We need a radio-controlled fog cannon sprayer for orchards and row crops. The buyers are spray contractors. They run the machines themselves all season, mend them in their own sheds and pay for every repair, and they want the driver out of the mist. It has to straddle a row: with the wheels at 1,450 mm centres it should pass over plants 700 mm tall and 450 mm wide. One person must be able to set the wheel centres anywhere from 950 to 1,450 mm. Use the wheels they already stock, 5.00-12 with four M12 x 1.5 studs on 114.3 mm.

The spray should carry 8 m in still air at no more than 35 bar, and be aimed by remote to either side and up into the treetops. The tank should hold at least 280 litres, but build the deck, drive and brakes for 600 kg, because some buyers will carry other loads. I want 7 km/h on the level, and it must climb, descend and park on short 15 degree banks with the full load. Give it 3 kW of drive at 60 V, to suit their chargers, and three hours before it needs refuelling or recharging. If the radio drops out, it stops moving and stops spraying. It works in rain, from -20 to 55 °C. For the trailer, keep it within 2.3 m long, 2 m wide and 700 kg empty. It must never stand over 2 m high, because of the hail nets.

We'd build 200 a year at a factory cost of about €8,000 each. We're a farm machinery welding shop. There's about €15,000 for tooling on the whole machine, so no press tools, and we have nobody to spare for long hand fitting.

---

**What the brief loads onto the machine**

The empty mass is specified at 550 kg, but my piece-by-piece tally comes to about 617 kg, so I size with the heavier figure. With 600 kg on deck that is 1,217 kg, or 2,985 N a wheel if shared evenly. A machine that turns on the spot also scrubs its tyres sideways. At a grip of 0.8 that adds 2,390 N at the foot of each wheel, and this case sizes legs and axles.

**Layout**

| Choice | Taken | Weighed against it | Why that loses |
|---|---|---|---|
| Energy | petrol engine with generator, small batteries | batteries alone | a mean load of 4.6 kW for 3 h is 13.8 kWh: 58 blocks of 12 V 20 Ah, 365 kg, and about 850 kg in all |
| Drive | one motor a side, chains to both wheels | a motor in each wheel | twice the motors, brakes and controllers, against the €8,000 |
| Air | spray jets spin the fan | 4 kW fan motor | nearly doubles the mean load, so the fuel no longer lasts 3 h; costs a motor and controller |
| Cannon | ahead of the deck | on top of the tank | tank 1,642 + drum flange 518 = 2,160 mm, over the nets' limit |
| Track | lead screws | pinned telescopic tubes | one person can't shove some 120 kg a side |

The deck is a welded tube frame, 1,690 x 1,350 mm, with its top at 880 mm. Seen from the front, the tank is on the left and the power unit on the right, with the batteries under it and the cannon ahead of the deck.

**Standing over the row**

Each wheel hangs from a carriage that slides under a 40 mm guide tube. A Tr20 x 4 screw moves it. A chain links the two screws of a side, so one crank sets both wheels, 4 mm a turn, with the wheels jacked. The track runs from 840 to 1,640 mm.

Posts of 40 x 40 x 4 slide in legs of 50 x 50 x 3 and raise the deck by up to 100 mm in steps of 25. Raised, the bending where a pair of posts meets its braces is 2,390 N x 0.79 m + 2,985 N x 0.18 m = 2.4 kN m. Shared by two posts of 5.8 cm³ each, that is about 210 MPa, so they are S355. An M12 index bolt in double shear carries each wheel: 9 kN at a 3 g bump over 2 x 113 mm² is 40 MPa.

The stub axle is worst at the inner bearing seat: 2,985 x 0.099 + 2,390 x 0.28 = 965 N m on 35 mm, 229 MPa. Mild steel would be at its yield point, so the axle is 42CrMo4.

**Driving and holding**

Each 1,500 W, 60 V motor gives 4.8 N m, 14.4 at peak. A 15:1 gearbox and 15:59 chain sprockets make 59:1.

| Per side | Needed | Given |
|---|---|---|
| 15° bank, 600 kg | 433 N m plus rolling drag | 255 rated, 765 peak |
| Turn on the spot, 1,450 track, 600 kg | 2 x 2,390 N x 505/884 x 0.28 m = 765 N m plus rolling drag | 765 peak |
| Parking, both sides together | 15° | 2 x 10 N m x 59 / 0.28 m = 4,210 N, or 20.7° |

At peak, with one wheel taking it all, a chain pulls 765 / 0.119 m = 6.4 kN. That is about a third of an 08B chain's breaking load. Both chains of a side run in a sheet case with oiling ports. Each axle has 18 mm of slot and a jack screw to take up wear.

**Throwing the fog**

A belt of about 3.5:1 turns a 60 ml triplex pump near 1,000 rpm, for about 60 L/min. Two 2 mm nozzles at 35 bar pass 31.5 L/min at 84 m/s. They lean 35° and sit 175 mm out on a spinning arm, so they turn it with 0.525 kg/s x 0.175 m x 84 m/s x sin 35° = 4.4 N m at stall. The 420 mm fan sits on the same shaft. I expect about 1,600 rpm.

The cannon pans 90° each way and tilts from -10 to 50°. The pan drive gives 32 N m; a 100 N push at the drum's mouth asks 27. The tilt drive gives 25 N m; drum and rotor, some 21 kg, would need 21 N m if their weight lay 100 mm off the axis. Both worm drives lock themselves.

**Carrying the load**

Three 50 x 25 x 2 skids under the tank rest on the end rails and the middle cross tube. With 6,000 N shared evenly and the cross tube taken as stiff, the bending is at most about 141 N m each, 62 MPa in S235.

**What a welding shop can make of it**

| Pieces | Material | Process | What it asks of the shape |
|---|---|---|---|
| Deck, carriages, legs, yoke | S355 and S235 tube | sawn, drilled, welded | straight cuts and mitres; sleeves where bolts cross the deck's tubes |
| Box, hood, covers, trays, chain cases | S235, DC01 | laser, bend | one thickness a piece, simple bends |
| Side beams, cheeks, lugs, plates | S355, S235 | laser, some bent | tapped or welded in place |
| Stub axles | 42CrMo4 | turned, seats ground | welded into a flange |
| Hubs | cast iron | sand cast, turned | draft, cored bore |
| Wheel sprockets | C45 | laser | teeth cut with the outline |
| Pan gear, pinion | C45 | turned, hobbed | plain blanks |
| Pulleys, pan housing | aluminium 6061-T6 | turned | round, turned from both ends |
| Drum | S235 | rolled, welded | one cone, one seam |
| Spray arm, rotor shaft | stainless 304 | sawn, turned | welded tube |
| Tank | HDPE | rotationally moulded | 8 mm wall, parts at half height |
| Control board | FR4 | etched, varnished | plugs masked |

The tank mould and the hub pattern are the main tooling. Engine, generator, pump, motors, gearboxes, chains, bearings and electrics are bought in standard sizes, which a contractor can replace. The lead screws are bought with their ends machined.

**Leads and hoses that must move**

The motor conduits hang in loops long enough for the full track and height. The tilt motor has a coiled cord. Spray passes up through the bored pan spindle, so the last hose, 530 mm long, follows the tilt alone.

**Building and mending**

1. Weld and coat the frames.
2. Hang carriages and screws under the deck.
3. Build up drives, hubs and chain cases on the side frames, slide these onto the posts, and fit index bolts and wheels.
4. Fit the battery box, power unit, hood and tank.
5. Add the cannon, then hoses and leads.

Battery trays slide out through a door and unplug as they go. The hood lifts off past the hoses.

**Check against the brief**

- Size: met. 2.02 m long with the cannon swung to its worst angle, 1.77 m wide at full track, 1.78 m high with deck raised and cannon up. The lead screws' ends keep the width at 1.75 m even at a narrow track.
- Mass, 700 kg: 550 specified, 617 tallied; to be weighed.
- Row clearance: met with the deck raised, 786 mm under the delivery hose and 562 mm between the conduit loops at the 1,450 track. The chain cases run only 143 mm above the ground beside the wheels.
- Track: met, 840 to 1,640 mm. Set to 1,450 mm or narrower, fully loaded on grippy ground, it must turn in an arc. Cranking hard against an end stop could bring the screw nut's lug to about 320 MPa; at 20 mm thick, S355 yields at 345. That is an estimate, and a thin margin: the lug needs a proper sum, and more thickness if that confirms it.
- Stocked wheels: met for 5.00-12 and four M12 x 1.5 on 114.3 mm; buyers must tell us if the centre bore passes our 72 mm spigot.
- Tank: met, 313 L. Spraying empties it in about 10 minutes.
- Payload, 600 kg: to be tested. Skids, posts, index bolts and axles carry it, evenly shared, by the sums above. The cross tube under the skids, and the guide tubes, which take the legs' bending in a turn on the spot, aren't sized here and are the first things to load test. Their strength, and fatigue in the welds of posts and axles, must be worked out before release.
- Speed: met, 4,500 rpm / 59 on 560 mm tyres is 8 km/h; full torque ends at 5.4. At 7 km/h, 2 x 1,500 W x 0.9 still push 1,390 N, 12% of the loaded weight, enough for firm ground.
- 15° banks: parking met. Climbing uses more than rated torque, so its duration is to be tested. Descent at speed missed: an emergency stop could tip the machine, so slopes over 8° are taken at 3 km/h or less; whether that will do is still to be asked of the buyers. A slope sensor beside the control board holds it to this speed whatever the driver does. The spring brakes pull 4,210 N at 3 km/h as at 8, so every emergency stop, by radio or button, first slows it by the motors, at 0.5 m/s² on slopes over 8° and at 1 m/s² elsewhere. On 15° that takes 1,217 x (9.81 x sin 15° + 0.5) = 3,700 N, or 518 N m a side of the 765 at peak. The brakes close at standstill, at once if a wheel doesn't slow, and at the latest after 2.5 s, when a timed relay on the board drops the contactor. Stopped from 8 km/h just past a crest, the machine would then still do 3.5 km/h, and a lost supply closes the brakes at once. Emergency stops on 15°, fully loaded with the deck raised, must show that no wheel lifts, also just past the crest. A tipping sum from the centre of gravity comes first.
- 60 V and 3 kW: met, five 12 V blocks in series and 2 x 1,500 W. The chargers must suit lead-acid; that is to be asked.
- Three hours: met at the mean load, 3 x 11/6.5 = 5.1 h. At a mean of 4.6 kW, 6.5 L of petrol would do, but at continuous full load it would last only about two hours. So the engine's fuel tank holds 11 L, for 2 x 11/6.5 = 3.4 h. Full load isn't shown, though: pump and drive take 6.5 kW before losses, still to be worked out, and 11 L allows 7.8 kW; a consumption test must confirm it. The tank stands 240 mm out of the hood, and the extra fuel weighs about 3 kg.
- 8 m throw at 35 bar: to be tested; I expect 8 to 10 m.
- Aiming: met, 90° to either side and 50° up.
- Radio loss: the receiver stops travel and spray, and spring brakes hold; to be tested.
- Rain, -20 to 55 °C: to be tested. Heat is missed for the batteries: their box warms by 13 K, to 68 °C, and sealed lead-acid is seldom rated for charging above 50. They need a cooler place or a hardier type.
- €8,000 and €15,000 tooling: not costed. Two motors instead of four, no fan motor, stock tube and laser-cut sheet serve them.
- 200 a year: every process above suits it, without press tools. Hours of hand fitting, such as balancing the fans, are still to be worked out.

design.py (build123d, millimetres) builds the pieces and their assembly, and ends with product, the parts list, where each made piece names the folder of its shop programs. Its other words: bodies: what moves as one, the first standing still; joins: how the copies of a body hold; joints: a tree, each at 0 in the pose drawn; stops: copies that meet at the end of a range; couples: gears, screws, belts and cables; rolls: how it runs on the floor; cables: drawn only; order: each copy with the way it comes from, and how far; show: about six seconds of the product at work; along: threaded on before the wire is fixed; carries: the load of its use; yearly: how many are made in a year; spec: the ratings, loads, sizes and flows of such a product; drives: what moves each axis; tools: tool points with their payload; tolerances: datums, sizes and fits that matter, by piece. Part 1 of 6:

FILE: design.py
"""Radio-controlled high-clearance fog cannon sprayer. x runs across, y along travel with the cannon at -y."""
from math import acos, asin, atan2, cos, degrees, hypot, pi, radians, sin, sqrt, tan

from build123d import *


X, Y, Z = Vector(1, 0, 0), Vector(0, 1, 0), Vector(0, 0, 1)
CUT = Mode.SUBTRACT
CLEAR = {3: 3.4, 5: 5.5, 6: 6.6, 8: 9, 10: 11, 12: 13.5}  # clearance holes
G14, G38, G34 = (13.16, 1.337), (16.66, 1.337), (26.44, 1.814)  # pipe threads G1/4, G3/8 and G3/4
PILOT, VENT = 3.8, 5  # pilot of the 4.8 tapping screws; vent of a closed tube

# Stock tubes: width, height, wall, corner radius
RAIL, CROSS, GUIDE, POST, LEG = (30, 50, 2.5, 4), (50, 50, 2.5, 4), (40, 40, 4, 6), (40, 40, 4, 6), (50, 50, 3, 6)
ARM, BRACE, TIE, HANGER = (40, 30, 2.5, 4), (30, 40, 2.5, 4), (40, 20, 2, 3), (30, 30, 2.5, 4)
SKID, SQUARE, BATTERY_BAR = (50, 25, 2, 3), (25, 25, 2, 3), (20, 10)
SLEEVE, SLEEVE_WALL = {6: 12, 8: 14, 10: 16}, 2.5  # crush sleeves where a bolt passes a tube
SLEEVE_HOLE = {d: outside + 0.2 for d, outside in SLEEVE.items()}
BORE_GRIP, BALL_GRIP = 0.04, 0.01  # interference of the seats of outer rings
CONE_PLAY, BALL_PLAY = 0.02, 0.01  # inner rings that a nut sets or clamps slide on their shafts

# Deck
DECK_W, DECK_L, DECK_TOP = 1690, 1350, 880
DECK_LOW = DECK_TOP - RAIL[1]
INNER_X, INNER_Y = DECK_W / 2 - RAIL[0], DECK_L / 2 - RAIL[0]
END_Y = INNER_Y + RAIL[0] / 2
GUIDE_Y, SPINE_X, HANGER_Y = 365, 175, 284
SPINE_FACE = SPINE_X + POST[0] / 2
SPINE_END_Y = (INNER_Y + GUIDE_Y + GUIDE[0] / 2) / 2
HANGER_X = (SPINE_FACE + INNER_X) / 2
TIES, TIE_STRAP, TIE_RETURN = (270, 420, 475), (3.6, 1.1), (4, 6.5)  # TIE_RETURN: the hole under the rail, and its distance from the face
TIE_HOLES = [s * x for s in (-1, 1) for x in (*TIES, 510, 790)]
CONDUIT_D, CONDUIT_CLIP, HOSE_D, HOSE_CLIP = 14, (-230, 16), 18, (121, 22)  # clips: x of the screw, and reach
UPRIGHT_X, UPRIGHT_L, BRACKET_BOLTS = 175, 85, (765, 810)
ENGINE_SKIDS, TANK_SKIDS = (235, 595), (-90, -310, -530)
BOLTED_SKIDS = ENGINE_SKIDS + TANK_SKIDS[::2]
SKID_TOP, RIVET_NUT = DECK_TOP + SKID[1], (11, 17)

# Track and height
WHEELBASE, TRACK, TRACK_RANGE, LIFT = 1010, 1450, (840, 1640), 100
AXLE_Y, AXLE_Z, WHEEL_X = WHEELBASE / 2, 280, TRACK / 2
SLIDE = [(t - TRACK) / 2 for t in TRACK_RANGE]
POST_X, POST_STEP, POST_FOOT = 545, AXLE_Y - GUIDE_Y, 380
SADDLE_T, SADDLE_W, HAT_T, HAT_PLAY = 8, 120, 4, 0.5
SADDLE_X0, SADDLE_X1 = SPINE_FACE - SLIDE[0], INNER_X - SLIDE[1]
SADDLE_L, SADDLE_X = SADDLE_X1 - SADDLE_X0, (SADDLE_X0 + SADDLE_X1) / 2
HAT_BOLTS = [(x, y) for x in (-70, 0, 70) for y in (-46, 46)]
INNER_TOP, OUTER_TOP = DECK_LOW - SADDLE_T, DECK_LOW - 1
ARM_X0, ARM_X1, BRACE_RUN, BRACE_ANGLE = POST_X + POST[0] / 2, 790, 140, 35
TIE_L, TIE_Z = 2 * POST_STEP - ARM[0], 811
SCREW_Y, SCREW_Z, SCREW_D, SCREW_LEAD, SCREW_OUT = 490, 855, 20, 4, 28
LINK_CHAIN = (9.525, 6.35, 8.2, 5.8, 3)  # 06B: pitch, roller, plate height, inner width, side; it links the two screws of a side
LINK_X, LINK_TEETH, LINK_T, LINK_HUB, LINK_SCREW = 133, 22, 5.3, (40, 20), 13
SCREW_X0, SCREW_X1, JOURNAL_D = LINK_X - 4, DECK_W / 2 + SCREW_OUT, 15  # the inner journal passes the nut's core
FLANGE_BOLTS, FLANGE_T, DIMPLE = 35.5, 8, 1.5
LUG_X, LUG_T, LUG_FOOT, NUT_BOLTS, NUT_FLANGE = 673, 20, 792, 30, 10  # the lug bears a hand on the crank at either end of the track
LEG_FOOT, LEG_TOP, PINCH_Z, INDEX_Z = 160, 622, 598, 560
INDEX_STEP, INDEX_HOLE, INDEX_BOLT, INDEX_WASHER, WELD_NUT_H = 25, 12.5, (80, 30), (13, 24, 2.5), 10.8  # INDEX_BOLT: length and thread
OVERTRAVEL, STOP_SLOT_W = 2, 14  # the stop screw stands free while the index bolt is in
STOP_SLOT = [PINCH_Z + z + s * (OVERTRAVEL - (STOP_SLOT_W - 12) / 2) - (OUTER_TOP + POST_FOOT) / 2 for z, s in ((-LIFT, -1), (0, 1))]
LEG_BORE, GLIDE_PLAY, BUSH_L, BUSH_FLANGE = LEG[0] - 2 * LEG[2], 0.3, 45, 3  # a bush in the leg's mouth and a glide on the post's foot guide it
GLIDE_H, PLUG_NOSE, PLUG_TIP = 14, 10, 32
LEG_IN, LEG_OUT = POST_X - LEG[0] / 2, POST_X + LEG[0] / 2
BOOM_Z, BOOM_T, BOOM_STEP = 520, 5, 15
PLATE_T, PLATE_H = 8, 240
BEAM_Z, BEAM_H, BEAM_T, BEAM_L = 255, 120, 4, 2 * GUIDE_Y - LEG[0]
BEAM_HOLES = ((286, 50), (160, 18), (35, 11))
BEAM_RIB_Y, BEAM_RIB_T, BEAM_RIB_REACH = 68, 6, 77  # two ribs lead the chains' pull into the whole channel
CLAMP_WASHER = (10.5, 28, 4)  # DIN 6340, hardened, for slots

# Hub, from the axle plate outward
AXLE_X, AXLE_FLANGE_D, AXLE_FLANGE_T, AXLE_RINGS = LEG_OUT + PLATE_T, 190, 12, (46, 82)
AXLE_ROOT, AXLE_SEAL_D, AXLE_THREAD, FINE_PITCH, AXLE_END = 40, 45, 20, 1.5, 770
INNER_BEARING, OUTER_BEARING = (35, 62, 18), (25, 47, 15)  # 32007 and 32005
INNER_SEAT, OUTER_SEAT, SEAL_X, SEAL_W = 626, 725, 616, 8
HUB_X0, HUB_X1, HUB_FACE, HUB_FLANGE_T, HUB_FLANGE_D = 614, 756, 745, 12, 150
HUB_REGISTER, HUB_BARREL, HUB_SPIGOT, HUB_BORE, HUB_DRAFT, HUB_FILLET, STUD_SEAT = 76, 80, 72, 42, 3, 4, 92
SPROCKET_FLANGE, SPROCKET_PCD, SPROCKET_SPACER = (136, 17.5), 108, (76.1, 130)  # six M10 hold 1200 N m by friction, against 765 at peak
CASTLE_NUT, SPLIT_PIN_X, SPLIT_PIN_D = (16, 22, 28, 4.5), 763, 4  # DIN 935 M20 x 1.5: slot floor, height, crown, slot
WHEEL_PCD, STUD_HOLE, STUD_L, NUT_SEAT, NUT_CONE, NUT_H = 114.3, 14, 35, (14.5, 2.5), 60, 16  # wheel face 4 x M12 x 1.5 on 114.3, cone seats
TYRE_LUGS, BEAD_R, RIM_R, RIM_HALF = 16, 152, 168, 45

# Traction: helical-hypoid reducer of size 63 and 08B chains, 59:1 in all
DRIVE_CHAIN = (12.7, 8.5, 11.8, 7.8, 3.3)  # 08B: pitch, roller, plate height, inner width, side
DRIVE_TEETH, WHEEL_TEETH, REDUCER_RATIO = 15, 59, 15
CHAIN_X, SPROCKET_T, DRIVE_SPROCKET_T, TAKE_UP = (618, 638), 6, 7, 18
JACK_LUG, JACK_RISE, JACK_GAP, JACK_L, JAM_NUT_H = (20, 30, 12), 8, 5, 45, 6.8  # a jack screw pushes each axle along its slots
REDUCER_X, REDUCER_FOOT, INPUT_RISE, REDUCER_FACE, MOTOR_BOLTS = 543, 72, 63, 95, 48
DRIVE_Z = BEAM_Z + BEAM_H / 2 + PLATE_T + REDUCER_FOOT
REDUCER_BOLTS = [(x, y) for x in (-46, 46) for y in (-50, 50)]

# Chain case, one a side, behind the wheels; places run along travel and up from midway between the axles
CASE_T, CASE_LAP, CASE_SEAM, CASE_BOSS, CASE_POST = 1.5, 5, 0.5, (16, 26), (45, 14)  # CASE_POST: length, and that of its threads
CASE_X, CASE_SHAFT = AXLE_X + CASE_BOSS[1], (0, DRIVE_Z - AXLE_Z)
CASE_FACE = CASE_X + CASE_POST[0] + 2 * CASE_T
CASE_R, CASE_CHAMFER, CASE_ROOF, CASE_SOLE, CASE_SLOPE, CASE_TAB = 132, (46, 77), (200, 162), 448, 23, 22
CASE_END, CASE_ARCH = AXLE_Y + TAKE_UP + CASE_R, (CASE_SOLE - CASE_TAB) * tan(radians(CASE_SLOPE)) - CASE_R
CASE_FEET, CASE_TIE, CASE_HOLE = [(385, 85), (623, -100)], (100, 95), 10
CASE_SHAFT_WAY, CASE_AXLE_WAY, CASE_HUB_WAY = 72, AXLE_SEAL_D + 5, HUB_FLANGE_D + 4
CASE_PORT, CASE_PORT_D, PLUG_RISE, CAP_RISE = (165, 30), 60, 1, 16

# Battery box
BOX_X0, BOX_X1, BOX_HALF, BOX_FOOT, BOX_T, BOX_LIP = 370, 782, 265, 545, 2, 299
RIM_T, RIM_W, FOAM_T, GASKET_GAP, LID_SEAL_W, LID_LIP, LID_SCREW = 3, 14, 3, 2, 10, 14, (680, -198)  # GASKET_GAP: every flat gasket as squeezed
LID_Z = DECK_LOW - BOX_T
RIM_Z, BOX_FLOOR = LID_Z - GASKET_GAP - RIM_T, BOX_FOOT + BOX_T
BOX_X, BOX_W, BOX_H = (BOX_X0 + BOX_X1) / 2, BOX_X1 - BOX_X0, RIM_Z - BOX_FOOT
BOX_BOLTS = (420, 740)
DOOR_W, DOOR_H, DOOR_LAP, DOOR_PAD = 486, 194, 20, (460, 20, 7)
DOOR_Z, DOOR_X = BOX_FLOOR + DOOR_H / 2, BOX_X0 - GASKET_GAP
DOOR_SCREWS = [(i * (DOOR_W + DOOR_LAP) / 4, k * (DOOR_H + DOOR_LAP) / 2) for i in range(-2, 3) for k in (-1, 0, 1) if k or abs(i) == 2]
VENT_D, VENT_FLANGE, VENT_SCREWS = 72, (110, 80), [(x, z) for x in (-48, 48) for z in (-28, 28)]
FANS = [(535, 780), (650, 780)]  # on the rear wall; their air leaves through the front wall, and past the batteries
VENTS = {-1: FANS, 1: [(450, 685), (690, 600)]}
LEAD_Z, LOOM_Z, GROMMET_HOLE = 779, 804, 24
GLANDS = {"left motor": (-135, LEAD_Z), "right motor": (90, LEAD_Z), "generator minus": (-210, LOOM_Z), "generator plus": (-170, LOOM_Z),
          "cannon": (-100, LOOM_Z), "engine": (-50, LOOM_Z), "antenna": (45, LOOM_Z), "hood": (146, LOOM_Z), "starter": (200, LOOM_Z)}
GLAND_SPOTS = {d: [p for name, p in GLANDS.items() if (name == "antenna") == (d == 20)] for d in (20, 25)}  # by thread
SWITCH_Y, KEY_Z, STOP_BUTTON_Z, SWITCH_D = 200, 690, 620, 22
SOCKET_X, SOCKET_Z, SOCKET_SCREWS, EARTH_AT = 722, 606, 20, (764, 564)
ANTENNA_X, ANTENNA_Z, ANTENNA_L, ANTENNA_LUG = -245, 874, 680, (50, 4)  # upright on the rear rail, behind the tank
ISOLATOR_AT, ISOLATOR_D, ISOLATOR_SCREWS = (740, 774), 44, [(x, z) for x in (-24, 24) for z in (-24, 24)]  # on the rear wall
BATTERY, POST_SPAN, POST_H, PACK_T, PACK_PLAY, PACK_LIP = (181, 77, 167), 144, 8, 2, 0.5, 25
BATTERY_PLAY, END_GAPS, END_PAD, END_SQUEEZE = 4, {"Battery tray": 12, "Starter tray": 72}, (60, 80), 4  # the trays take blocks that are 2 off in each size
STRIP, FRAME_T, KEEPER, LEDGE_X, LEDGE_L, LEDGE_SCREWS = (20, 6), 6, (6, 6), 555, 320, (-140, 140)
TRAYS = {name: (length + END_GAPS[name] + 2 * PACK_T, width + BATTERY_PLAY + 2 * PACK_T)
         for name, length, width in (("Battery tray", 5 * BATTERY[1], BATTERY[0]), ("Starter tray", *BATTERY[:2]))}
(PACK_L, PACK_W), (STARTER_L, STARTER_W) = TRAYS.values()
PACK_X1, PACK_Y = BOX_X1 - BOX_T - STRIP[1], (-146, 44)
PACK_X0, STARTER_Y = PACK_X1 - PACK_L, PACK_Y[1] + (PACK_W + STARTER_W) / 2 + 2 * PACK_PLAY
BATTERY_X, BATTERY_TOP = [PACK_X1 - PACK_T - (4.5 - k) * BATTERY[1] for k in range(5)], BOX_FLOOR + PACK_T + BATTERY[2]
STARTER_X, BATTERY_Y = PACK_X0 + STARTER_L - PACK_T - BATTERY[0] / 2, -BATTERY_PLAY / 2  # BATTERY_Y: from a tray's middle
BAR_Y, BAR_SLOT, BAR_THREAD, PAD_T, PAD_GAP = -27, 6, 12, 6, 4  # BAR_Y and PLUG_Y: from a tray's middle
BAR_Z = BATTERY_TOP + PAD_GAP + BATTERY_BAR[1] / 2
PLUG_Y, PLUG_Z, PLUG_SIZE, PLUG_PINS, PIN_SIZE = 24, 729.5, (26, 32, 17), 8, (6, 12)
LEDGE_Y = BOX_HALF - BOX_T - STRIP[0] / 2
SHELF_Z, SHELF_T, SHELF_W, SHELF_L, SHELF_LIP = BOX_FLOOR + DOOR_H, 2, 390, 522, 18
CONTROLLER, REGULATOR, CONVERTER = (100, 170, 45), (110, 190, 55), (70, 100, 32)
CONTACTOR, FUSE, FUSE_BOX, RECEIVER, RELAY, EAR = (50, 70, 45), (26, 70, 28), (44, 70, 28), (50, 70, 24), (30, 30, 30), 8
PACK_SOCKET, SOCKET_BODY, SLOPE_SENSOR = (34, 38, 16), (30, 32, 20), (30, 20, 16)
UNITS = {"Motor controller": (CONTROLLER, [(486, GLANDS[side + " motor"][0]) for side in ("left", "right")]), "Charge regulator": (REGULATOR, [(595, -136)]),
         "Converter": (CONVERTER, [(575, 60)]), "Contactor": (CONTACTOR, [(730, 140)]), "Fuse holder": (FUSE, [(554 + 32 * k, 190) for k in range(4)]),
         "Fuse box": (FUSE_BOX, [(636, 60)]), "Ignition relay": (RELAY, [(680, 40)]), "Starter relay": (RELAY, [(680, 108)]), "Receiver": (RECEIVER, [(730, 30)]),
         "Slope sensor": (SLOPE_SENSOR, [(708, -200)]),
         "Pack socket": (PACK_SOCKET, [(PACK_X0 + PACK_T + PLUG_SIZE[0] + SOCKET_BODY[0] / 2, y + PLUG_Y) for y in (*PACK_Y, STARTER_Y)])}
BOARD, BOARD_AT, BOARD_RISE = (100, 140, 1.6), (717, -100), 10
BOARD_HOLES = [(x, y) for x in (-45, 45) for y in (-65, 0, 65)]
PLUGS = {"supply": (40, 48), "pan": (-40, -45), "tilt": (-40, -18), "clutch": (-40, 16), "engine": (-40, 42), "contactor": (-18, 61),
         "receiver": (42, -18), "pack": (42, -36), "left controller": (6, -62), "right controller": (26, -62), "slope sensor": (-9, -62)}
SWITCH_WAY, SOCKET_WAY = (684, 224), (735, -243)

# Hood and power unit
HOOD_X, HOOD_W, HOOD_Y0, HOOD_Y1, HOOD_TOP, HOOD_CHAMFER, HOOD_T = 415, 420, -635, 465, 1270, (60, 105), 1.5
HOOD_H, HOOD_L, HOOD_Y = HOOD_TOP - SKID_TOP, HOOD_Y1 - HOOD_Y0, (HOOD_Y0 + HOOD_Y1) / 2
SLOT_COUNT, SLOT_STEP, SLOT_W, SLOT_Z = 40, 25, 7, (955, 1130)
HOOD_OPENING = (277, 531, -378, 82)
HOSE_NOTCH = (-536, 1031)
RECOIL, INTAKE_SEAL = (170, 294), (140, 172, 23)  # the recoil starter's diameter and reach; a foam ring lets the engine draw from outside only
HOOD_FAN_Z, HOOD_FAN_D, HOOD_FAN_L, HOOD_FAN_RING, HOOD_FAN_EAR = 190, 230, 52, 134, 4  # it draws the engine's 5 kW off at a rise of 17 K
RIB_T, RIB_W, TAB_W, TAB_SCREW, TAB_L = 2, 30, 30, 23, 35
SIDE_SCREWS, CHAMFER_SCREWS, TOP_SCREWS, FOOT_W, FOOT_HOLE = (25, 133, 238), (22, 99), (-128, 0, 128), 46, -END_Y - HOOD_Y0
COVER_SCREWS = [(x, z) for x in (-195, 195) for z in (20, 130, 255)] + [(x, 350) for x in (-143, 0, 143)]
TRAY_T, TRAY_W, TRAY_Y0, TRAY_Y1, TRAY_RIM, MOUNT_Y, MOUNT_H = 4, 396, -600, 450, 45, (-570, 270), 20
TRAY_NOTCH = (14, 28)  # the tray floats 8 or more clear of the hood, its ribs and its screws
TRAY_TOP = SKID_TOP + MOUNT_H + TRAY_T
SHAFT_RISE = 133
SHAFT_Z, PTO_X, ENGINE_Y, GENERATOR_Y, PUMP_X, PUMP_Y = TRAY_TOP + SHAFT_RISE, 520, -230, 300, 410, -470
ENGINE_FEET = [(x, y) for x in (-170, -20) for y in (-120, 120)]
GENERATOR_FEET = [(x, y) for x in (-180, -30) for y in (-108, 108)]
GENERATOR_SLIDE, PUMP_SLIDE = (-26, 24), (-15, 25)  # along y: in, to slip the belt on, and out, to take up its stretch; for the pump out comes first
PULLEY_WAY, CABLE_WAY, CABLE_SLOT = (535, 590, -535, -395), (300, 85), (120, 60)
FUSE_STUD, FUSE_H = (-140, 5, 125), 16  # the generator's plus terminal
FUEL_FLOOR = 130
PUMP_FEET = [(x, y) for x in (-55, 55) for y in (-60, 45)]
STAND_H, STAND_W, STAND_L, STAND_BOLTS = 61, 144, 150, [(x, y) for x in (-94, 94) for y in (-45, 45)]
BELT_GUARD_T, BELT_GUARD, BELT_GUARD_LIPS, BELT_GUARD_HOLE, BELT_GUARD_BOLT = 2, (-142, 185, 145), (70, 65, 30), 136, -85  # front, rear and top from the pump's crank
PUMP_WINDOW, HEAD_Y, HEAD_BOLTS, HEAD_BOLT_Z = (91, 935, 1098), -645, 74, -18
PTO_D, PTO_KEY, PULLEY_X = 25.4, 6.35, 535  # 1 inch keyed shaft
SMALL_PULLEY, LARGE_PULLEY, PUMP_PULLEY = 75, 144, 254  # outside diameters
GROOVE_W, GROOVE_DEPTH, GROOVE_STEP, GROOVE_ANGLE, PULLEY_W = 9.7, 11, 12, 36, 28  # SPZ grooves
PUMP_BELT_X, GENERATOR_BELT_X, GENERATOR_HUB_L = 549, 583, 40
PULLEY_END = GENERATOR_BELT_X + PULLEY_W / 2

# Tank
TANK_X, TANK_Y, TANK_W, TANK_L, TANK_H, TANK_CHAMFER, TANK_R, TANK_WALL = -310, -115, 680, 770, 665, 75, 20, 8
CRADLE_T, CRADLE_W, CRADLE_RIM = 2, 770, 20
TANK_Z = SKID_TOP + CRADLE_T
DENT_DEPTH, DENT_SLOPE, SIDE_DENTS, SIDE_DENT_FOOT, END_DENTS = 7, 18, (-125, 0, 125), 385, (-200, -90, 90, 200)
LOW_CHAMFER, END_CHAMFER, LOW_DENT_TOP, RIB_LINES, RIB_LINE_DEPTH = 70, 45, 290, (-62.5, 62.5), 3
FLOOR_DENTS, TOP_DENT_END, OUTLET_PAD = (-250, 40, 200), 225, 80
SUMP_AT, SUMP_D, SUMP_DEPTH, SUMP_SLOPE, SUMP_WAY, FOOT_H, DIP_TAIL = (-110, -110), 80, 40, 45, 164, 62, 56
NECK_D, NECK_H, FILL_D, RING_SCREWS, RING_PILOT = 290, 12, 220, 127, 3
GASKET_T = 2.5  # rubber gaskets, free
OUTLET_Z, OUTLET_D, RETURN_AT, RETURN_D, RETURN_L = 54, 48, (310, 200), 27, 40
STRAP_Y, STRAP_W, STRAP_T, STRAP_BOLT, STRAP_PAD = 240, 36, 1.5, 362, 6
OUTLET_BRANCH, STRAINER_EAR, STRAINER_SCREWS = 45, 60, 18
STRAINER_X, STRAINER_Y = TANK_SKIDS[0] + STRAINER_EAR, TANK_Y - TANK_L / 2 - GASKET_GAP - OUTLET_BRANCH

# Cannon bracket and pan axis
PAN_Y, PAN, PAN_RANGE, TILT_Z, TILT_RANGE = -870, 8, (-90, 90), 1335, (-10, 50)
BRACKET_W, BRACKET_Y0, CHEEK_T, CHEEK_FOOT, CHEEK_SLOTS = 400, -1010, 4, 745, (-875, 34, 5)
CHEEK_SCREW, CLIP_REACH = (-790, 867), 11
BRACKET_IN, BRACKET_Y1 = BRACKET_W / 2 - CHEEK_T, -DECK_L / 2 - CHEEK_T
PAN_PLATE_W, PAN_PLATE_HALF, PAN_PLATE_STEP, PAN_PLATE_T, PAN_PLATE_TOP = 380, 139, 106.5, 4, 908
PAN_PLATE_LOW = PAN_PLATE_TOP - PAN_PLATE_T
PAN_BOLTS = (155, PAN_Y - BRACKET_Y0 - SQUARE[0] / 2)
PAN_BEARING, HOUSING_Z, HOUSING_D, HOUSING_FLANGE, HOUSING_RING = (25, 52, 15), (860, 924), 66, (100, 8), 42  # 6205
MODULE, GEAR_TEETH, PINION_TEETH, BACKLASH, GEAR_Z, GEAR_T, GEAR_BORE, GEAR_RING = 2, 80, 18, 0.15, 928, 16, 32, 35
PINION_X, PINION_Z, PINION_HUB, PINION_L, PINION_BORE, PINION_SCREW_Z = -MODULE * (GEAR_TEETH + PINION_TEETH) / 2, 913, (26, 14), 32, 12, 7
PAN_MOTOR_SCREWS = [(x, y) for x in (-42, 2) for y in (-37, 37)]
PINION_KEY = (4, 7.8)
STRIKER_R, BUFFER_L, BUFFER_RISE, STOP_LUG_X = 65, 18, 10, -29  # the striker meets a buffer 3 degrees past each end of the range
SPACER_D, LOWER_FLOAT = (25.5, 31), 0.3
TURNTABLE_Z, TURNTABLE_T, TURNTABLE_D, TURNTABLE_FLAT, SPINDLE_FLANGE, SPINDLE_PILOT, SPINDLE_FOOT = 955, 6, 230, 85, 90, 30, 830

# Yoke and drum
YOKE_X, YOKE_BRACE, CAP_T, PILLOW_H, PILLOW_BOLTS, PILLOW_FOOT = 272, 95, 8, 28, 40, 9  # pillow blocks KP004
YOKE_Z, ARM_TOP = TURNTABLE_Z + TURNTABLE_T + SQUARE[0] / 2, TILT_Z - PILLOW_H - CAP_T
FEED_HOLE, FEED_L, FEED_IN, FEED_RISE, FEED_TAIL, SWIVEL_L = 14, 180, 10, 16, 36, 56  # the spray passes up the pan axis, clear of the yoke's sweep
FEED_Z = YOKE_Z + SQUARE[0] / 2
TILT_PLATE_T, TILT_MOTOR_W, TILT_SCREWS = 6, 44, [(y, z) for y in (-32, 32) for z in (-42, 32)]
TILT_FACE = YOKE_X + SQUARE[0] / 2 + TILT_PLATE_T
DRUM_Y0, DRUM_Y1, DRUM_R, DRUM_CONE, DRUM_T, DRUM_SEAM = -268, 170, 213, 3.3, 2, 0.4
RING_T, MOUTH_R, INLET_R, GUARD_RING = 3, 224, 259, 249
TRUNNION_D, TRUNNION_X0, TRUNNION_ENDS, TRUNNION_KEY = 20, 232, (288, 338), (6, 3.5, 32, 314)
CHANNEL_X, CHANNEL_Y, CHANNEL_W, CHANNEL_T = 253, (-170, 25), 42, 3
BLOCK_Y, FLAT_BAR, BLOCK_H, BLOCK_BOLTS, BLOCK_FOOT = -195, (40, 6), 33.3, 47.5, 14  # pillow block UCP204
SPIDER_T, SPIDER_W, SPIDER_ARMS = 4, 22, (0, 180, 225, 315)
SHAFT_D, SHAFT_BORE, SHAFT_END, SHAFT_SPIGOT, UNION_THREAD, UNION_CORE = 20, 10, 182, (14, 6), (*G14, 12), (11.8, 17)
ROTOR_ANGLE, SPRAY_Y, SPRAY_L, SPRAY_D, SPRAY_WALL, JET_R, JET_LEAN = 20, -240, 400, 22, 2, 175, 35
JET_BOSS, JET_SPIGOT, JET_THREAD = (16, 10), (13, 5), 10  # M10 x 1
FAN_Y, FAN_D, FAN_HUB_D, FAN_HUB_L, FAN_HUB_T, BLADES, BLADE_PITCH, BLADE_T, BLADE_PHASE = 55, 420, 150, 50, 3, 7, 35, 2, 4
BLADE_CHORD, FAN_WEB_Y, FAN_WEB_T, FAN_RIB_H, FAN_BOSS, FAN_BOSS_Y, FAN_SCREW = (60, 72), 62, 3, 22, (36, 56), 14, 8
UNION_SCREWS, UNION_MOUNT, UNION_TAIL, UNION_LEAN, COLLAR_SCREW = 33, 20, 60, 45, 4.5
KEY_ANGLE, KEY_HOLE, FAN_DIMPLE = 15, 10, 6.5  # a hex key reaches the fan's set screw through a hole this far right of the drum's seam
WALL_SCREWS = (-190, 15)  # two screws in the drum's left wall: y, and degrees above and below level
COLLARS = {"Flange bearing ring": 23, "Journal bearing ring": 23, "Tilt bearing ring": 28, "Rotor bearing ring": 31}  # lengths of the inner rings


def drum_r(y, inside=False):
    """Radius of the drum's cone at y from the tilt axis."""
    return DRUM_R + (y - DRUM_Y0) * tan(radians(DRUM_CONE)) - inside * DRUM_T / cos(radians(DRUM_CONE))


def pitch_r(teeth, chain):
    return chain[0] / 2 / sin(pi / teeth)


def ring(r, count, start=0):
    return [(r * cos(radians(start + 360 * k / count)), r * sin(radians(start + 360 * k / count))) for k in range(count)]


GUARD_BOLTS, RING_BOLTS, SPIDER_BOLTS, UNION_HOLES = ring(GUARD_RING, 4, 45), ring(GUARD_RING, 6), ring(FLANGE_BOLTS, 2, 90), ring(UNION_SCREWS, 2)
KEY_WAY = Vector(sin(radians(KEY_ANGLE)), 0, -cos(radians(KEY_ANGLE)))
LID_SCREWS, STUDS, SPROCKET_BOLTS, HOOD_FAN_BOLTS = ring(RING_SCREWS, 8, 22.5), ring(WHEEL_PCD / 2, 4), ring(SPROCKET_PCD / 2, 6, 15), ring(HOOD_FAN_RING, 4, 45)
UNION_WAY = Vector(-sin(radians(UNION_LEAN)), 0, -cos(radians(UNION_LEAN)))


# ---------------------------------------------------------------- features that many pieces share
def block(x0, x1, y0, y1, z0, z1, r=0, along=Axis.Z, mode=Mode.ADD):
    solid = Solid.make_box(x1 - x0, y1 - y0, z1 - z0, Plane((x0, y0, z0)))
    add(solid.fillet(r, solid.edges().filter_by(along)) if r else solid, mode=mode)


def rod(d, a, b, mode=Mode.ADD):
    way = Vector(b) - Vector(a)
    add(Solid.make_cylinder(d / 2, way.length, Plane(origin=a, z_dir=way)), mode=mode)


def turned(*profile, mode=Mode.ADD):
    """A body of revolution about z through (diameter, z)."""
    with BuildSketch(Plane.XZ) as half:
        Polygon(*[(d / 2, z) for d, z in profile], align=None)
    revolve(half.sketch, Axis.Z, mode=mode)


def hexagon(flats, a, b, mode=Mode.ADD):
    way = Vector(b) - Vector(a)
    with BuildSketch(Plane(origin=a, z_dir=way)) as face:
        RegularPolygon(flats / 2, 6, major_radius=False)
    extrude(face.sketch, way.length, dir=way.normalized(), mode=mode)


def holes(d, points, along="z", reach=(-1000, 1000)):
    """Holes along an axis; points are the two other coordinates in the order x, y, z."""
    spot = lambda p, s: {"x": (s, *p), "y": (p[0], s, p[1]), "z": (*p, s)}[along]
    ways = [(Vector(spot(p, reach[0])), Vector(spot(p, reach[1]))) for p in points]
    add([Solid.make_cylinder(d / 2, (b - a).length, Plane(origin=a, z_dir=b - a)) for a, b in ways], mode=CUT)


def sawn(section, length, start=(0, 0), end=(0, 0)):
    """A length of tube or flat bar along x about the origin; each end has a mitre and a bevel."""
    w, h, *hollow = section
    with BuildSketch(Plane.YZ) as face:
        if hollow:
            RectangleRounded(w, h, hollow[1])
            RectangleRounded(w - 2 * hollow[0], h - 2 * hollow[0], hollow[1] - hollow[0], mode=CUT)
        else:
            Rectangle(w, h)
    extrude(face.sketch, length / 2 + 2 * w, both=True)
    for way, (mitre, bevel) in ((-1, start), (1, end)):
        split(bisect_by=Plane(origin=X * way * length / 2, z_dir=Vector(1, -tan(radians(mitre)), -tan(radians(bevel))) * -way))


def folded(line, t, r):
    """The section of a sheet bent along this middle line, with inside radius r."""
    points = [Vector(p) for p in line]
    ways = [(b - a).normalized() for a, b in zip(points, points[1:])]
    lefts = [Vector(-w.Y, w.X) for w in ways]
    mitres = [lefts[0], *((a + b) / (1 + a.dot(b)) for a, b in zip(lefts, lefts[1:])), lefts[-1]]
    with BuildSketch() as section:
        with BuildLine():
            sides = [[p + m * (side * t / 2) for p, m in zip(points, mitres)] for side in (1, -1)]
            for side, edge in zip((1, -1), sides):
                FilletPolyline(*edge, radius=[r if a.cross(b).Z * side > 0 else r + t for a, b in zip(ways, ways[1:])])
            Line(sides[0][0], sides[1][0])
            Line(sides[0][-1], sides[1][-1])
        make_face()
    return section.sketch


def flange(a, b, line, t, r):
    """A flange on the edge a-b of a sheet that lies on z = 0, to the edge's right; line is its middle line (outward, up)."""
    way = Vector(b) - Vector(a)
    plane = Plane(origin=a, x_dir=way.cross(Z), z_dir=-way)
    extrude(plane * folded([(-1, t / 2), *line], t, r), way.length, dir=way.normalized())


def keyed_bore(d, key, top):
    """A bore along z with its keyway toward +x, reaching top from the axis."""
    holes(d, [(0, 0)])
    block(0, top, -key / 2, key / 2, -200, 200, mode=CUT)


def gear_face(teeth):
    """Involute teeth of 20 degrees, with a tooth on +x."""
    pitch = MODULE * teeth / 2
    base, tip, root = pitch * cos(radians(20)), pitch + MODULE, pitch - 1.25 * MODULE
    involute = lambda r: tan(acos(min(base / r, 1))) - acos(min(base / r, 1))
    half = lambda r: (pi * MODULE / 2 - BACKLASH) / 2 / pitch + involute(pitch) - involute(r)
    spot = lambda r, a: (r * cos(a), r * sin(a))
    foot = max(base, root)
    with BuildSketch() as face:
        with BuildLine():
            for k in range(teeth):
                a, step = 2 * pi * k / teeth, 2 * pi / teeth
                for side in (-1, 1):
                    ThreePointArc(*[spot(r, a + side * half(r)) for r in (foot, (2 * foot + tip) / 3, tip)])
                    if foot > root:
                        Line(spot(root, a + side * half(foot)), spot(foot, a + side * half(foot)))
                RadiusArc(spot(tip, a - half(tip)), spot(tip, a + half(tip)), -tip)
                RadiusArc(spot(root, a + half(foot)), spot(root, a + step - half(foot)), -root)
        make_face()
    return face.sketch


def sprocket_face(teeth, chain=DRIVE_CHAIN):
    """Teeth for a roller chain, with a seat on +y."""
    roller = chain[1]
    r, seat, flare = pitch_r(teeth, chain), roller / 2 + 0.15, radians(28)
    with BuildSketch() as gap:
        with BuildLine():
            lip = Vector(-seat * sin(flare), seat * cos(flare))
            mouth = lip + Vector(cos(flare), sin(flare)) * 0.8 * roller
            ThreePointArc(lip, (-seat, 0), (lip.X, -lip.Y))
            Polyline(lip, mouth, (mouth.X, -mouth.Y), (lip.X, -lip.Y))
        make_face()
    with BuildSketch() as face:
        Circle(r + roller / 3)
        with PolarLocations(r, teeth, start_angle=90):
            add(gap.sketch, mode=CUT)
    return face.sketch


def groove_profile(d, z):
    """Two V-grooves about z in a rim of diameter d, as (diameter, z) with z rising."""
    floor = GROOVE_W / 2 - GROOVE_DEPTH * tan(radians(GROOVE_ANGLE / 2))
    return [p for c in (z - GROOVE_STEP / 2, z + GROOVE_STEP / 2)
            for p in ((d, c - GROOVE_W / 2), (d - 2 * GROOVE_DEPTH, c - floor), (d - 2 * GROOVE_DEPTH, c + floor), (d, c + GROOVE_W / 2))]


# ---------------------------------------------------------------- deck
def make_side_rail():
    with BuildPart() as rail:
        sawn(RAIL, DECK_L - RAIL[0], (45, 0), (-45, 0))
        holes(SCREW_D + 2, [(y, 0) for y in (-SCREW_Y, SCREW_Y)], "y")
        holes(SLEEVE_HOLE[8], [(y + s, 0) for y in (-SCREW_Y, SCREW_Y) for s in (-FLANGE_BOLTS, FLANGE_BOLTS)], "y")
    return rail.part


def make_end_rail():
    with BuildPart() as rail:
        sawn(RAIL, DECK_W - RAIL[0], (45, 0), (-45, 0))
        holes(RIVET_NUT[0], [(x, 0) for x in BOLTED_SKIDS])
        holes(CLEAR[8], [(x, 0) for x in TIE_HOLES], "y")
        holes(5, [(HOSE_CLIP[0], 0)], "y", (0, RAIL[0]))  # for the hose clip
        holes(TIE_RETURN[0], [(x, TIE_RETURN[1] - RAIL[0] / 2) for x in TIES], reach=(-RAIL[1], 0))
    return rail.part


def vented(section, length, start=0, end=0):
    with BuildPart() as tube:
        sawn(section, length, (start, 0), (end, 0))
        holes(VENT, [(0, 0)], reach=(-section[1], 0))
    return tube.part


def make_guide():
    return vented(GUIDE, 2 * INNER_X)


def make_cross_tube():
    with BuildPart() as tube:
        sawn(CROSS, 2 * INNER_X)
        holes(5, [(CONDUIT_CLIP[0], 0)], reach=(-CROSS[1], 0))  # it vents the tube in welding, then takes the conduit's clip
    return tube.part


def make_spine():
    return vented(POST, GUIDE_Y - GUIDE[0] / 2 - CROSS[0] / 2)


def make_end_spine():
    with BuildPart() as spine:
        sawn(POST, INNER_Y - GUIDE_Y - GUIDE[0] / 2)
        y, z = SCREW_Y - SPINE_END_Y, SCREW_Z - DECK_LOW - POST[1] / 2
        holes(SLEEVE_HOLE[8], [(y + s, z) for s in (-FLANGE_BOLTS, FLANGE_BOLTS)], "y")
        holes(JOURNAL_D + 2, [(y, z)], "y")
    return spine.part


def make_hanger():
    with BuildPart() as hanger:
        sawn(HANGER, INNER_X - SPINE_FACE)
        holes(SLEEVE_HOLE[8], [(x - HANGER_X, 0) for x in BOX_BOLTS])
    return hanger.part


def make_upright():
    with BuildPart() as upright:
        sawn(RAIL, UPRIGHT_L)
        holes(SLEEVE_HOLE[10], [(z - DECK_LOW + UPRIGHT_L / 2, 0) for z in BRACKET_BOLTS], "y")
    return upright.part


def make_tank_skid():
    with BuildPart() as skid:
        sawn(SKID, DECK_L)
        holes(SLEEVE_HOLE[8], [(-END_Y, 0), (END_Y, 0)])
        holes(PILOT, [(STRAINER_Y + s * STRAINER_SCREWS, 0) for s in (-1, 1)], reach=(0, SKID[1]))
    return skid.part


def make_engine_skid():
    with BuildPart() as skid:
        sawn(SKID, DECK_L)
        holes(SLEEVE_HOLE[8], [(y, 0) for y in (-END_Y, END_Y, *MOUNT_Y)])
        holes(PILOT, [(HOOD_Y1 - FOOT_HOLE, s) for s in (-14, 14)], reach=(0, SKID[1]))  # the rear hood rib
    return skid.part


def pipe(d, wall, length):
    with BuildPart() as tube:
        with BuildSketch(Plane.YZ):
            Circle(d / 2)
            Circle(d / 2 - wall, mode=CUT)
        extrude(amount=length)
    return tube.part


def make_rail_sleeve():
    return pipe(SLEEVE[8], SLEEVE_WALL, RAIL[0])


def make_spine_sleeve():
    return pipe(SLEEVE[8], SLEEVE_WALL, POST[0])


def make_upright_sleeve():
    return pipe(SLEEVE[10], SLEEVE_WALL, RAIL[0])


def make_skid_sleeve():
    return pipe(SLEEVE[8], SLEEVE_WALL, SKID[1])


def make_bar_sleeve():
    return pipe(SLEEVE[6], SLEEVE_WALL, SQUARE[1])


# ---------------------------------------------------------------- carriage
def make_outer_post():
    with BuildPart() as post:
        sawn(POST, OUTER_TOP - POST_FOOT)
        with BuildSketch():  # the stop screw runs in this slot
            with Locations((sum(STOP_SLOT) / 2, 0)):
                SlotCenterToCenter(STOP_SLOT[1] - STOP_SLOT[0], STOP_SLOT_W)
        extrude(amount=POST[1], mode=CUT)
    return post.part


def make_inner_post():
    with BuildPart() as post:
        sawn(POST, INNER_TOP - POST_FOOT)
        steps = range(0, LIFT + 1, INDEX_STEP)  # the index bolt has more play here than the post has in its bush, so the pinch bolt doesn't load it
        holes(CLEAR[12], [(INDEX_Z - s - (INNER_TOP + POST_FOOT) / 2, 0) for s in steps])
    return post.part


def make_carriage_arm():
    with BuildPart() as arm:
        sawn(ARM, ARM_X1 - ARM_X0)
    return arm.part


def make_carriage_brace():
    return vented(BRACE, BRACE_RUN / cos(radians(BRACE_ANGLE)), BRACE_ANGLE, BRACE_ANGLE - 90)


def make_carriage_tie():
    return vented(TIE, TIE_L)


def make_saddle():
    with BuildPart() as saddle:
        with BuildSketch():
            RectangleRounded(SADDLE_L, SADDLE_W, 5)
        extrude(amount=SADDLE_T)
        holes(8, HAT_BOLTS)
    return saddle.part


def make_guide_hat():
    side, top = GUIDE[0] / 2 + HAT_PLAY + HAT_T / 2, GUIDE[1] + HAT_PLAY + HAT_T / 2
    half = [(side, top), (side, HAT_T / 2), (SADDLE_W / 2, HAT_T / 2)]
    with BuildPart() as hat:
        extrude(Plane.YZ * folded([(-y, z) for y, z in half[::-1]] + half, HAT_T, HAT_T), SADDLE_L / 2, both=True)
        holes(CLEAR[8], HAT_BOLTS)
    return hat.part


def make_nut_lug():
    """Its origin lies on the lead screw; x runs toward the end rail."""
    middle = AXLE_Y - SCREW_Y
    with BuildPart() as lug:
        with BuildSketch():
            with Locations((middle, (LUG_FOOT + INNER_TOP) / 2 - SCREW_Z - 0.5)):
                Rectangle(TIE_L, INNER_TOP - LUG_FOOT - 1)
            with Locations((0, -10)):
                RectangleRounded(88, 64, 10)
        extrude(amount=LUG_T)
        holes(SCREW_D + 3, [(0, 0)])
        holes(6, [(-NUT_BOLTS, 0), (NUT_BOLTS, 0)])
    return lug.part


# ---------------------------------------------------------------- side frame
def leg(indexed):
    middle = (LEG_TOP + LEG_FOOT) / 2
    with BuildPart() as tube:
        sawn(LEG, LEG_TOP - LEG_FOOT)
        holes(CLEAR[12], [(PINCH_Z - middle, 0)], reach=(0, LEG[1]))
        if indexed:
            holes(INDEX_HOLE, [(INDEX_Z - middle, 0)], "y")
        else:
            holes(CLEAR[12], [(PINCH_Z - middle, 0)], "y", (0, LEG[0]))  # for the stop screw
    return tube.part


def make_outer_leg():
    return leg(False)


def make_inner_leg():
    return leg(True)


def make_boom_lug():
    with BuildPart() as lug:
        with BuildSketch():
            with BuildLine():
                Polyline((62, -20), (0, -20), (0, 28), (62, 16))
                ThreePointArc((62, 16), (78, -2), (62, -20))
            make_face()
            with Locations((60, -2)):
                Circle(CLEAR[10] / 2, mode=CUT)
        extrude(amount=BOOM_T)
    return lug.part


def make_axle_plate():
    """x runs away from the reducer."""
    with BuildPart() as plate:
        with BuildSketch():
            RectangleRounded(2 * POST_STEP + LEG[0] - 12, PLATE_H, 4)
            # a new chain has the bolts at the inner ends; the slots take up 2 % of wear, or two links taken out
            with Locations([(x + TAKE_UP / 2, y) for x, y in ring(AXLE_RINGS[0], 6, 90) + ring(AXLE_RINGS[1], 5, 90)]):
                SlotCenterToCenter(TAKE_UP, CLEAR[10], mode=CUT)
        extrude(amount=PLATE_T)
    return plate.part


def make_jack_lug():
    """x rises from the axle plate."""
    high, wide, t = JACK_LUG
    with BuildPart() as lug:
        with BuildSketch() as outline:
            Rectangle(high, wide, align=(Align.MIN, Align.CENTER))
            fillet(outline.vertices().group_by(Axis.X)[-1], 5)
        extrude(amount=t)
        holes(8, [(JACK_RISE, 0)])
    return lug.part


def make_side_beam():
    """A channel: the web lies on z = 0."""
    side = (BEAM_H - BEAM_T) / 2
    with BuildPart() as beam:
        section = folded([(-side, LEG[0]), (-side, BEAM_T / 2), (side, BEAM_T / 2), (side, LEG[0])], BEAM_T, BEAM_T)
        extrude(Plane.YZ * section, BEAM_L / 2, both=True)
        for y, d in BEAM_HOLES:
            holes(d, [(-y, 0), (y, 0)])
    return beam.part


def make_beam_rib():
    """It fills the channel and props the reducer plate; x runs from the inside of the web, y up from the beam's middle."""
    inside, lip, top, corner = BEAM_H / 2 - BEAM_T - 0.2, LEG[0] - BEAM_T + 0.2, BEAM_H / 2, BEAM_T + 2
    with BuildPart() as rib:
        with BuildSketch():
            Polygon((0, corner - inside), (corner, -inside), (lip, -inside), (BEAM_RIB_REACH, top - 15), (BEAM_RIB_REACH, top), (lip, top), (lip, inside),
                    (corner, inside), (0, inside - corner), align=None)
        extrude(amount=BEAM_RIB_T / 2, both=True)
    return rib.part


def make_reducer_plate():
    with BuildPart() as plate:
        with BuildSketch():
            RectangleRounded(120, 150, 8)
        extrude(amount=PLATE_T)
        holes(CLEAR[8], REDUCER_BOLTS)
    return plate.part


def make_axle_flange():
    with BuildPart() as disc:
        with BuildSketch():
            Circle(AXLE_FLANGE_D / 2)
            Circle(AXLE_ROOT / 2 + 0.15, mode=CUT)
        extrude(amount=AXLE_FLANGE_T)
        holes(10, ring(AXLE_RINGS[0], 6, 90))
        holes(CLEAR[10], ring(AXLE_RINGS[1], 5, 90))
    return disc.part


# Stub axle and hub as (diameter, z), from the root outward
SEAT, NECK, STEP, TIP = INNER_SEAT - AXLE_X, OUTER_SEAT - AXLE_X - 4, OUTER_SEAT + OUTER_BEARING[2] - AXLE_X - 1, AXLE_END - AXLE_X

CONE_SEATS = [size[0] - CONE_PLAY for size in (INNER_BEARING, OUTER_BEARING)]
CUP_SEATS = [size[1] - BORE_GRIP for size in (INNER_BEARING, OUTER_BEARING)]
AXLE_PROFILE = [(AXLE_ROOT - 2, 2), (AXLE_ROOT, 3), (AXLE_ROOT, AXLE_FLANGE_T), (AXLE_SEAL_D, AXLE_FLANGE_T), (AXLE_SEAL_D, SEAT - 1.5),
                (AXLE_SEAL_D - 1.5, SEAT), (CONE_SEATS[0], SEAT), (CONE_SEATS[0], SEAT + 22), (CONE_SEATS[1], NECK - 6),
                (CONE_SEATS[1], STEP - 0.5), (OUTER_BEARING[0] - 1, STEP), (AXLE_THREAD, STEP), (AXLE_THREAD, TIP - 2), (AXLE_THREAD - 4, TIP)]
HUB_L, HUB_BACK, HUB_FRONT = HUB_X1 - HUB_X0, HUB_FACE - HUB_FLANGE_T - HUB_X0, HUB_FACE - HUB_X0
HUB_STEP, INNER_CUP, OUTER_CUP = CHAIN_X[1] + SPROCKET_T / 2 - HUB_X0, INNER_SEAT + INNER_BEARING[2] - HUB_X0, OUTER_SEAT - HUB_X0
WAIST = HUB_STEP + SPROCKET_FLANGE[1], HUB_BACK - 4
HUB_INNER_END = [(HUB_REGISTER - 2, 0), (HUB_REGISTER, 1), (HUB_REGISTER, HUB_STEP), (SPROCKET_FLANGE[0] - 2, HUB_STEP), (SPROCKET_FLANGE[0], HUB_STEP + 1)]
HUB_OUTER_END = [(STUD_SEAT, HUB_BACK), (HUB_FLANGE_D, HUB_BACK), (HUB_FLANGE_D, HUB_FRONT), (HUB_SPIGOT, HUB_FRONT), (HUB_SPIGOT, HUB_L - 1.5), (HUB_SPIGOT - 3, HUB_L)]
HUB_INSIDE = [(INNER_BEARING[1] + 2, 0), (CUP_SEATS[0], 1), (CUP_SEATS[0], INNER_CUP), (56, INNER_CUP), (56, OUTER_CUP - 16), (HUB_BORE, OUTER_CUP - 5),
              (HUB_BORE, OUTER_CUP), (CUP_SEATS[1], OUTER_CUP), (CUP_SEATS[1], HUB_L - 1), (OUTER_BEARING[1] + 2, HUB_L)]


def make_stub_axle():
    with BuildPart() as axle:
        turned((0, 2), *AXLE_PROFILE, (0, TIP))
        holes(SPLIT_PIN_D, [(0, SPLIT_PIN_X - AXLE_X)], "y")
    return axle.part


def hub_waist(inner, outer):
    """The barrel as cast between its two flanges, out to these diameters."""
    draft = lambda d: (d - HUB_BARREL) / 2 * tan(radians(HUB_DRAFT))
    return [(inner, WAIST[0] - draft(inner)), (HUB_BARREL, WAIST[0]), (HUB_BARREL, WAIST[1]), (outer, WAIST[1] + draft(outer))]


def make_hub():
    with BuildPart() as hub:
        turned(*HUB_INNER_END, *hub_waist(SPROCKET_FLANGE[0], STUD_SEAT), *HUB_OUTER_END, *HUB_INSIDE[::-1])
        fillet([edge for edge in hub.edges().filter_by(GeomType.CIRCLE) if abs(2 * edge.radius - HUB_BARREL) < 0.01], HUB_FILLET)
        holes(STUD_HOLE, STUDS, reach=(HUB_BACK, HUB_L))
        holes(10, SPROCKET_BOLTS, reach=(0, WAIST[0]))
    return hub.part


def make_wheel_sprocket():
    with BuildPart() as wheel:
        extrude(sprocket_face(WHEEL_TEETH), SPROCKET_T)
        holes(HUB_REGISTER + 0.4, [(0, 0)])
        holes(30, ring(AXLE_RINGS[1] + 4, 8, 22.5))  # these lighten it
        holes(CLEAR[10], SPROCKET_BOLTS)
    return wheel.part


SPACER_T = CHAIN_X[1] - CHAIN_X[0]
SPACER_OUTSIDE = [(SPROCKET_SPACER[1] - 2, 0), (SPROCKET_SPACER[1], 1), (SPROCKET_SPACER[1], SPACER_T - 1), (SPROCKET_SPACER[1] - 2, SPACER_T)]
SPACER_INSIDE = [(SPROCKET_SPACER[0] + 2, 0), (SPROCKET_SPACER[0], 1), (SPROCKET_SPACER[0], SPACER_T - 1), (SPROCKET_SPACER[0] + 2, SPACER_T)]


def make_sprocket_spacer():
    """On the hub's register, it sets one sprocket of each side in the inner chain's plane."""
    with BuildPart() as spacer:
        turned(*SPACER_OUTSIDE, *SPACER_INSIDE[::-1])
        holes(CLEAR[10], SPROCKET_BOLTS)
    return spacer.part


# ---------------------------------------------------------------- chain case
def both_ends(*points):
    return [(s * y, z) for s in (-1, 1) for y, z in points]


CASE_HALF = [(CASE_TAB, CASE_ARCH), (CASE_SOLE, -CASE_R), (CASE_END - CASE_CHAMFER[0], -CASE_R), (CASE_END, CASE_CHAMFER[0] - CASE_R),
             (CASE_END, CASE_R - CASE_CHAMFER[1]), (CASE_END - CASE_CHAMFER[1], CASE_R), CASE_ROOF]
CASE_CORNERS = CASE_HALF + [(-y, z) for y, z in CASE_HALF[::-1]]
CASE_SCREWS = both_ends(*CASE_FEET, CASE_TIE)
CASE_LIP = [(1.5 * CASE_T, CASE_T / 2), (1.5 * CASE_T, CASE_T + CASE_POST[0] - CASE_SEAM)]


def take_up_slots(d, points=((0, 0),)):
    """They let what stands at these places about each axle slide with it."""
    with Locations(both_ends(*[(AXLE_Y + TAKE_UP / 2 + y, z) for y, z in points])):
        SlotCenterToCenter(TAKE_UP, d, mode=CUT)


def make_case_boss():
    with BuildPart() as boss:
        rod(CASE_BOSS[0], X * -CASE_BOSS[1] / 2, X * CASE_BOSS[1] / 2)
        holes(8, [(0, 0)], "x")
    return boss.part


def make_case_back():
    """It shuts the chains in from the frame's side; its tab closes the cover's rim under the drive sprockets."""
    tab = CASE_TAB - CASE_T
    with BuildPart() as back:
        with BuildSketch():
            Polygon(*CASE_CORNERS, align=None)
            offset(amount=CASE_LAP)
            take_up_slots(CASE_AXLE_WAY)
            take_up_slots(CLEAR[12], ring(AXLE_RINGS[1], 5, 90))
        extrude(amount=CASE_T)
        block(-CASE_TAB, CASE_TAB, -CASE_R, CASE_ARCH + 1, 0, CASE_T, mode=CUT)
        flange((-tab, CASE_ARCH), (tab, CASE_ARCH), CASE_LIP, CASE_T, CASE_T)
        holes(CASE_SHAFT_WAY, [CASE_SHAFT])
        holes(CASE_HOLE, CASE_SCREWS)
    return back.part


def make_case_cover():
    """A pan over both chains of a side, which comes off over the hubs once the wheels are off. Water drains at the corners of its rim."""
    corners = [Vector(p) for p in CASE_CORNERS]
    with BuildPart() as cover:
        with BuildSketch():
            Polygon(*CASE_CORNERS, align=None)
            take_up_slots(CASE_HUB_WAY)
        extrude(amount=CASE_T)
        for a, b in zip(corners, corners[1:]):
            relief = (b - a).normalized() * CASE_T / 2
            flange(a + relief, b - relief, CASE_LIP, CASE_T, CASE_T)
        holes(CASE_T, CASE_CORNERS)
        holes(CASE_PORT_D, [CASE_SHAFT, *both_ends(CASE_PORT)])  # through the two outer ones the chains are oiled, and their slack is felt
        holes(CASE_HOLE, CASE_SCREWS)
    return cover.part


# ---------------------------------------------------------------- battery box
BOX_IN = BOX_W - 2 * BOX_T
BOX_HOLES = [(x - BOX_X, s * HANGER_Y) for x in BOX_BOLTS for s in (-1, 1)]


def vent_screws(spots):
    return [(x + u, z + v) for x, z in spots for u, v in VENT_SCREWS]


def make_battery_box():
    """Floor, front and rear wall; its origin is the middle of the floor's underside. The other two walls and the rim are welded on all round."""
    side, spot = BOX_HALF - BOX_T / 2, lambda x, z: (x - BOX_X, z - BOX_FOOT)
    with BuildPart() as box:
        extrude(Plane.YZ * folded([(-side, BOX_H), (-side, BOX_T / 2), (side, BOX_T / 2), (side, BOX_H)], BOX_T, BOX_T), BOX_IN / 2, both=True)
        holes(8, [(100, SWITCH_Y)])  # drain
        holes(24, [spot(SOCKET_X, SOCKET_Z)], "y", (-BOX_LIP, 0))
        holes(PILOT, [spot(SOCKET_X + s, SOCKET_Z) for s in (-SOCKET_SCREWS, SOCKET_SCREWS)], "y", (-BOX_LIP, 0))
        holes(CLEAR[6], [spot(*EARTH_AT)], "y", (-BOX_LIP, 0))
        holes(ISOLATOR_D + 1, [spot(*ISOLATOR_AT)], "y", (0, BOX_LIP))
        holes(PILOT, [spot(ISOLATOR_AT[0] + x, ISOLATOR_AT[1] + z) for x, z in ISOLATOR_SCREWS], "y", (0, BOX_LIP))
        for s, spots in ((-1, VENTS[-1]), (1, VENTS[1] + FANS)):
            holes(VENT_D, [spot(*p) for p in spots], "y", (0, s * BOX_LIP))
            holes(PILOT, [spot(*p) for p in vent_screws(spots)], "y", (0, s * BOX_LIP))
    return box.part


def make_box_outer_wall():
    """x runs along travel, y up from the floor's underside."""
    with BuildPart() as wall:
        with BuildSketch() as outline:
            Rectangle(2 * BOX_HALF, BOX_H, align=(Align.CENTER, Align.MIN))
            fillet(outline.vertices().group_by(Axis.Y)[0], 2 * BOX_T)
        extrude(amount=BOX_T)
        holes(SWITCH_D + 0.4, [(SWITCH_Y, z - BOX_FOOT) for z in (KEY_Z, STOP_BUTTON_Z)])
    return wall.part


def make_box_inner_wall():
    """As the outer wall. It reaches below the floor, so that the door's opening has no sill and its gasket a seat all round."""
    middle = DOOR_Z - BOX_FOOT
    with BuildPart() as wall:
        with BuildSketch() as outline:
            with Locations((0, BOX_T - DOOR_LAP)):
                Rectangle(2 * BOX_HALF, BOX_H + DOOR_LAP - BOX_T, align=(Align.CENTER, Align.MIN))
            fillet(outline.vertices().group_by(Axis.Y)[0], 8)
            with Locations((0, middle)):
                RectangleRounded(DOOR_W, DOOR_H, 3, mode=CUT)
        extrude(amount=BOX_T)
        holes(PILOT, [(y, middle + z) for y, z in DOOR_SCREWS])
        for d, spots in GLAND_SPOTS.items():
            holes(d + 0.4, [(y, z - BOX_FOOT) for y, z in spots])
    return wall.part


def make_box_rim():
    with BuildPart() as rim:
        with BuildSketch():
            RectangleRounded(BOX_W + 2 * RIM_W, 2 * BOX_LIP, 4)
            RectangleRounded(BOX_IN, 2 * (BOX_HALF - BOX_T), 2, mode=CUT)
        extrude(amount=RIM_T)
        holes(CLEAR[8], BOX_HOLES)
    return rim.part


def make_box_lid():
    """It overhangs the rim. With its screw out and the box's four nuts slackened it is drawn out under the side rail by its drip lip, and bares fuses and board."""
    t, half = BOX_T, BOX_W / 2 + RIM_W + 2
    with BuildPart() as lid:
        section = folded([(-half, t / 2), (half + t / 2, t / 2), (half + t / 2, t - LID_LIP)], t, t)
        extrude(Plane.XZ * section, BOX_LIP, both=True)
        with BuildSketch():
            with Locations([(BOX_BOLTS[1] - BOX_X - BOX_W / 2, s * HANGER_Y) for s in (-1, 1)]):
                SlotCenterToCenter(BOX_W, CLEAR[8])
        extrude(amount=t, mode=CUT)
        holes(CLEAR[5], [(LID_SCREW[0] - BOX_X, LID_SCREW[1])])  # its screw earths it on a post of the shelf
    return lid.part


def make_box_door():
    """Its pad holds the three trays home; without it they slide out level on the floor, and unplug as they go."""
    with BuildPart() as door:
        with BuildSketch():
            RectangleRounded(DOOR_W + 2 * DOOR_LAP, DOOR_H + 2 * DOOR_LAP, 8)
        extrude(amount=BOX_T)
        holes(CLEAR[5], DOOR_SCREWS)
    return door.part


def make_battery_frame():
    """It lies on the box's floor, guides the second pack, and shuts in the starter battery's tray."""
    w, x0, x1, x3 = STRIP[0], BOX_X0 + 5, PACK_X0 + STARTER_L, PACK_X1 - 1
    y0, y1 = STARTER_Y - STARTER_W / 2, STARTER_Y + STARTER_W / 2 + PACK_PLAY
    corners = (x0, y1 + 3), (x0 + 12, y1), (x1, y1), (x1, y0), (x3, y0), (x3, y0 + w), (x1 + w, y0 + w), (x1 + w, y1 + w), (x0, y1 + w)
    with BuildPart() as frame:
        with BuildSketch():
            Polygon(*[(x - BOX_X, y) for x, y in corners], align=None)
        extrude(amount=FRAME_T)
    return frame.part
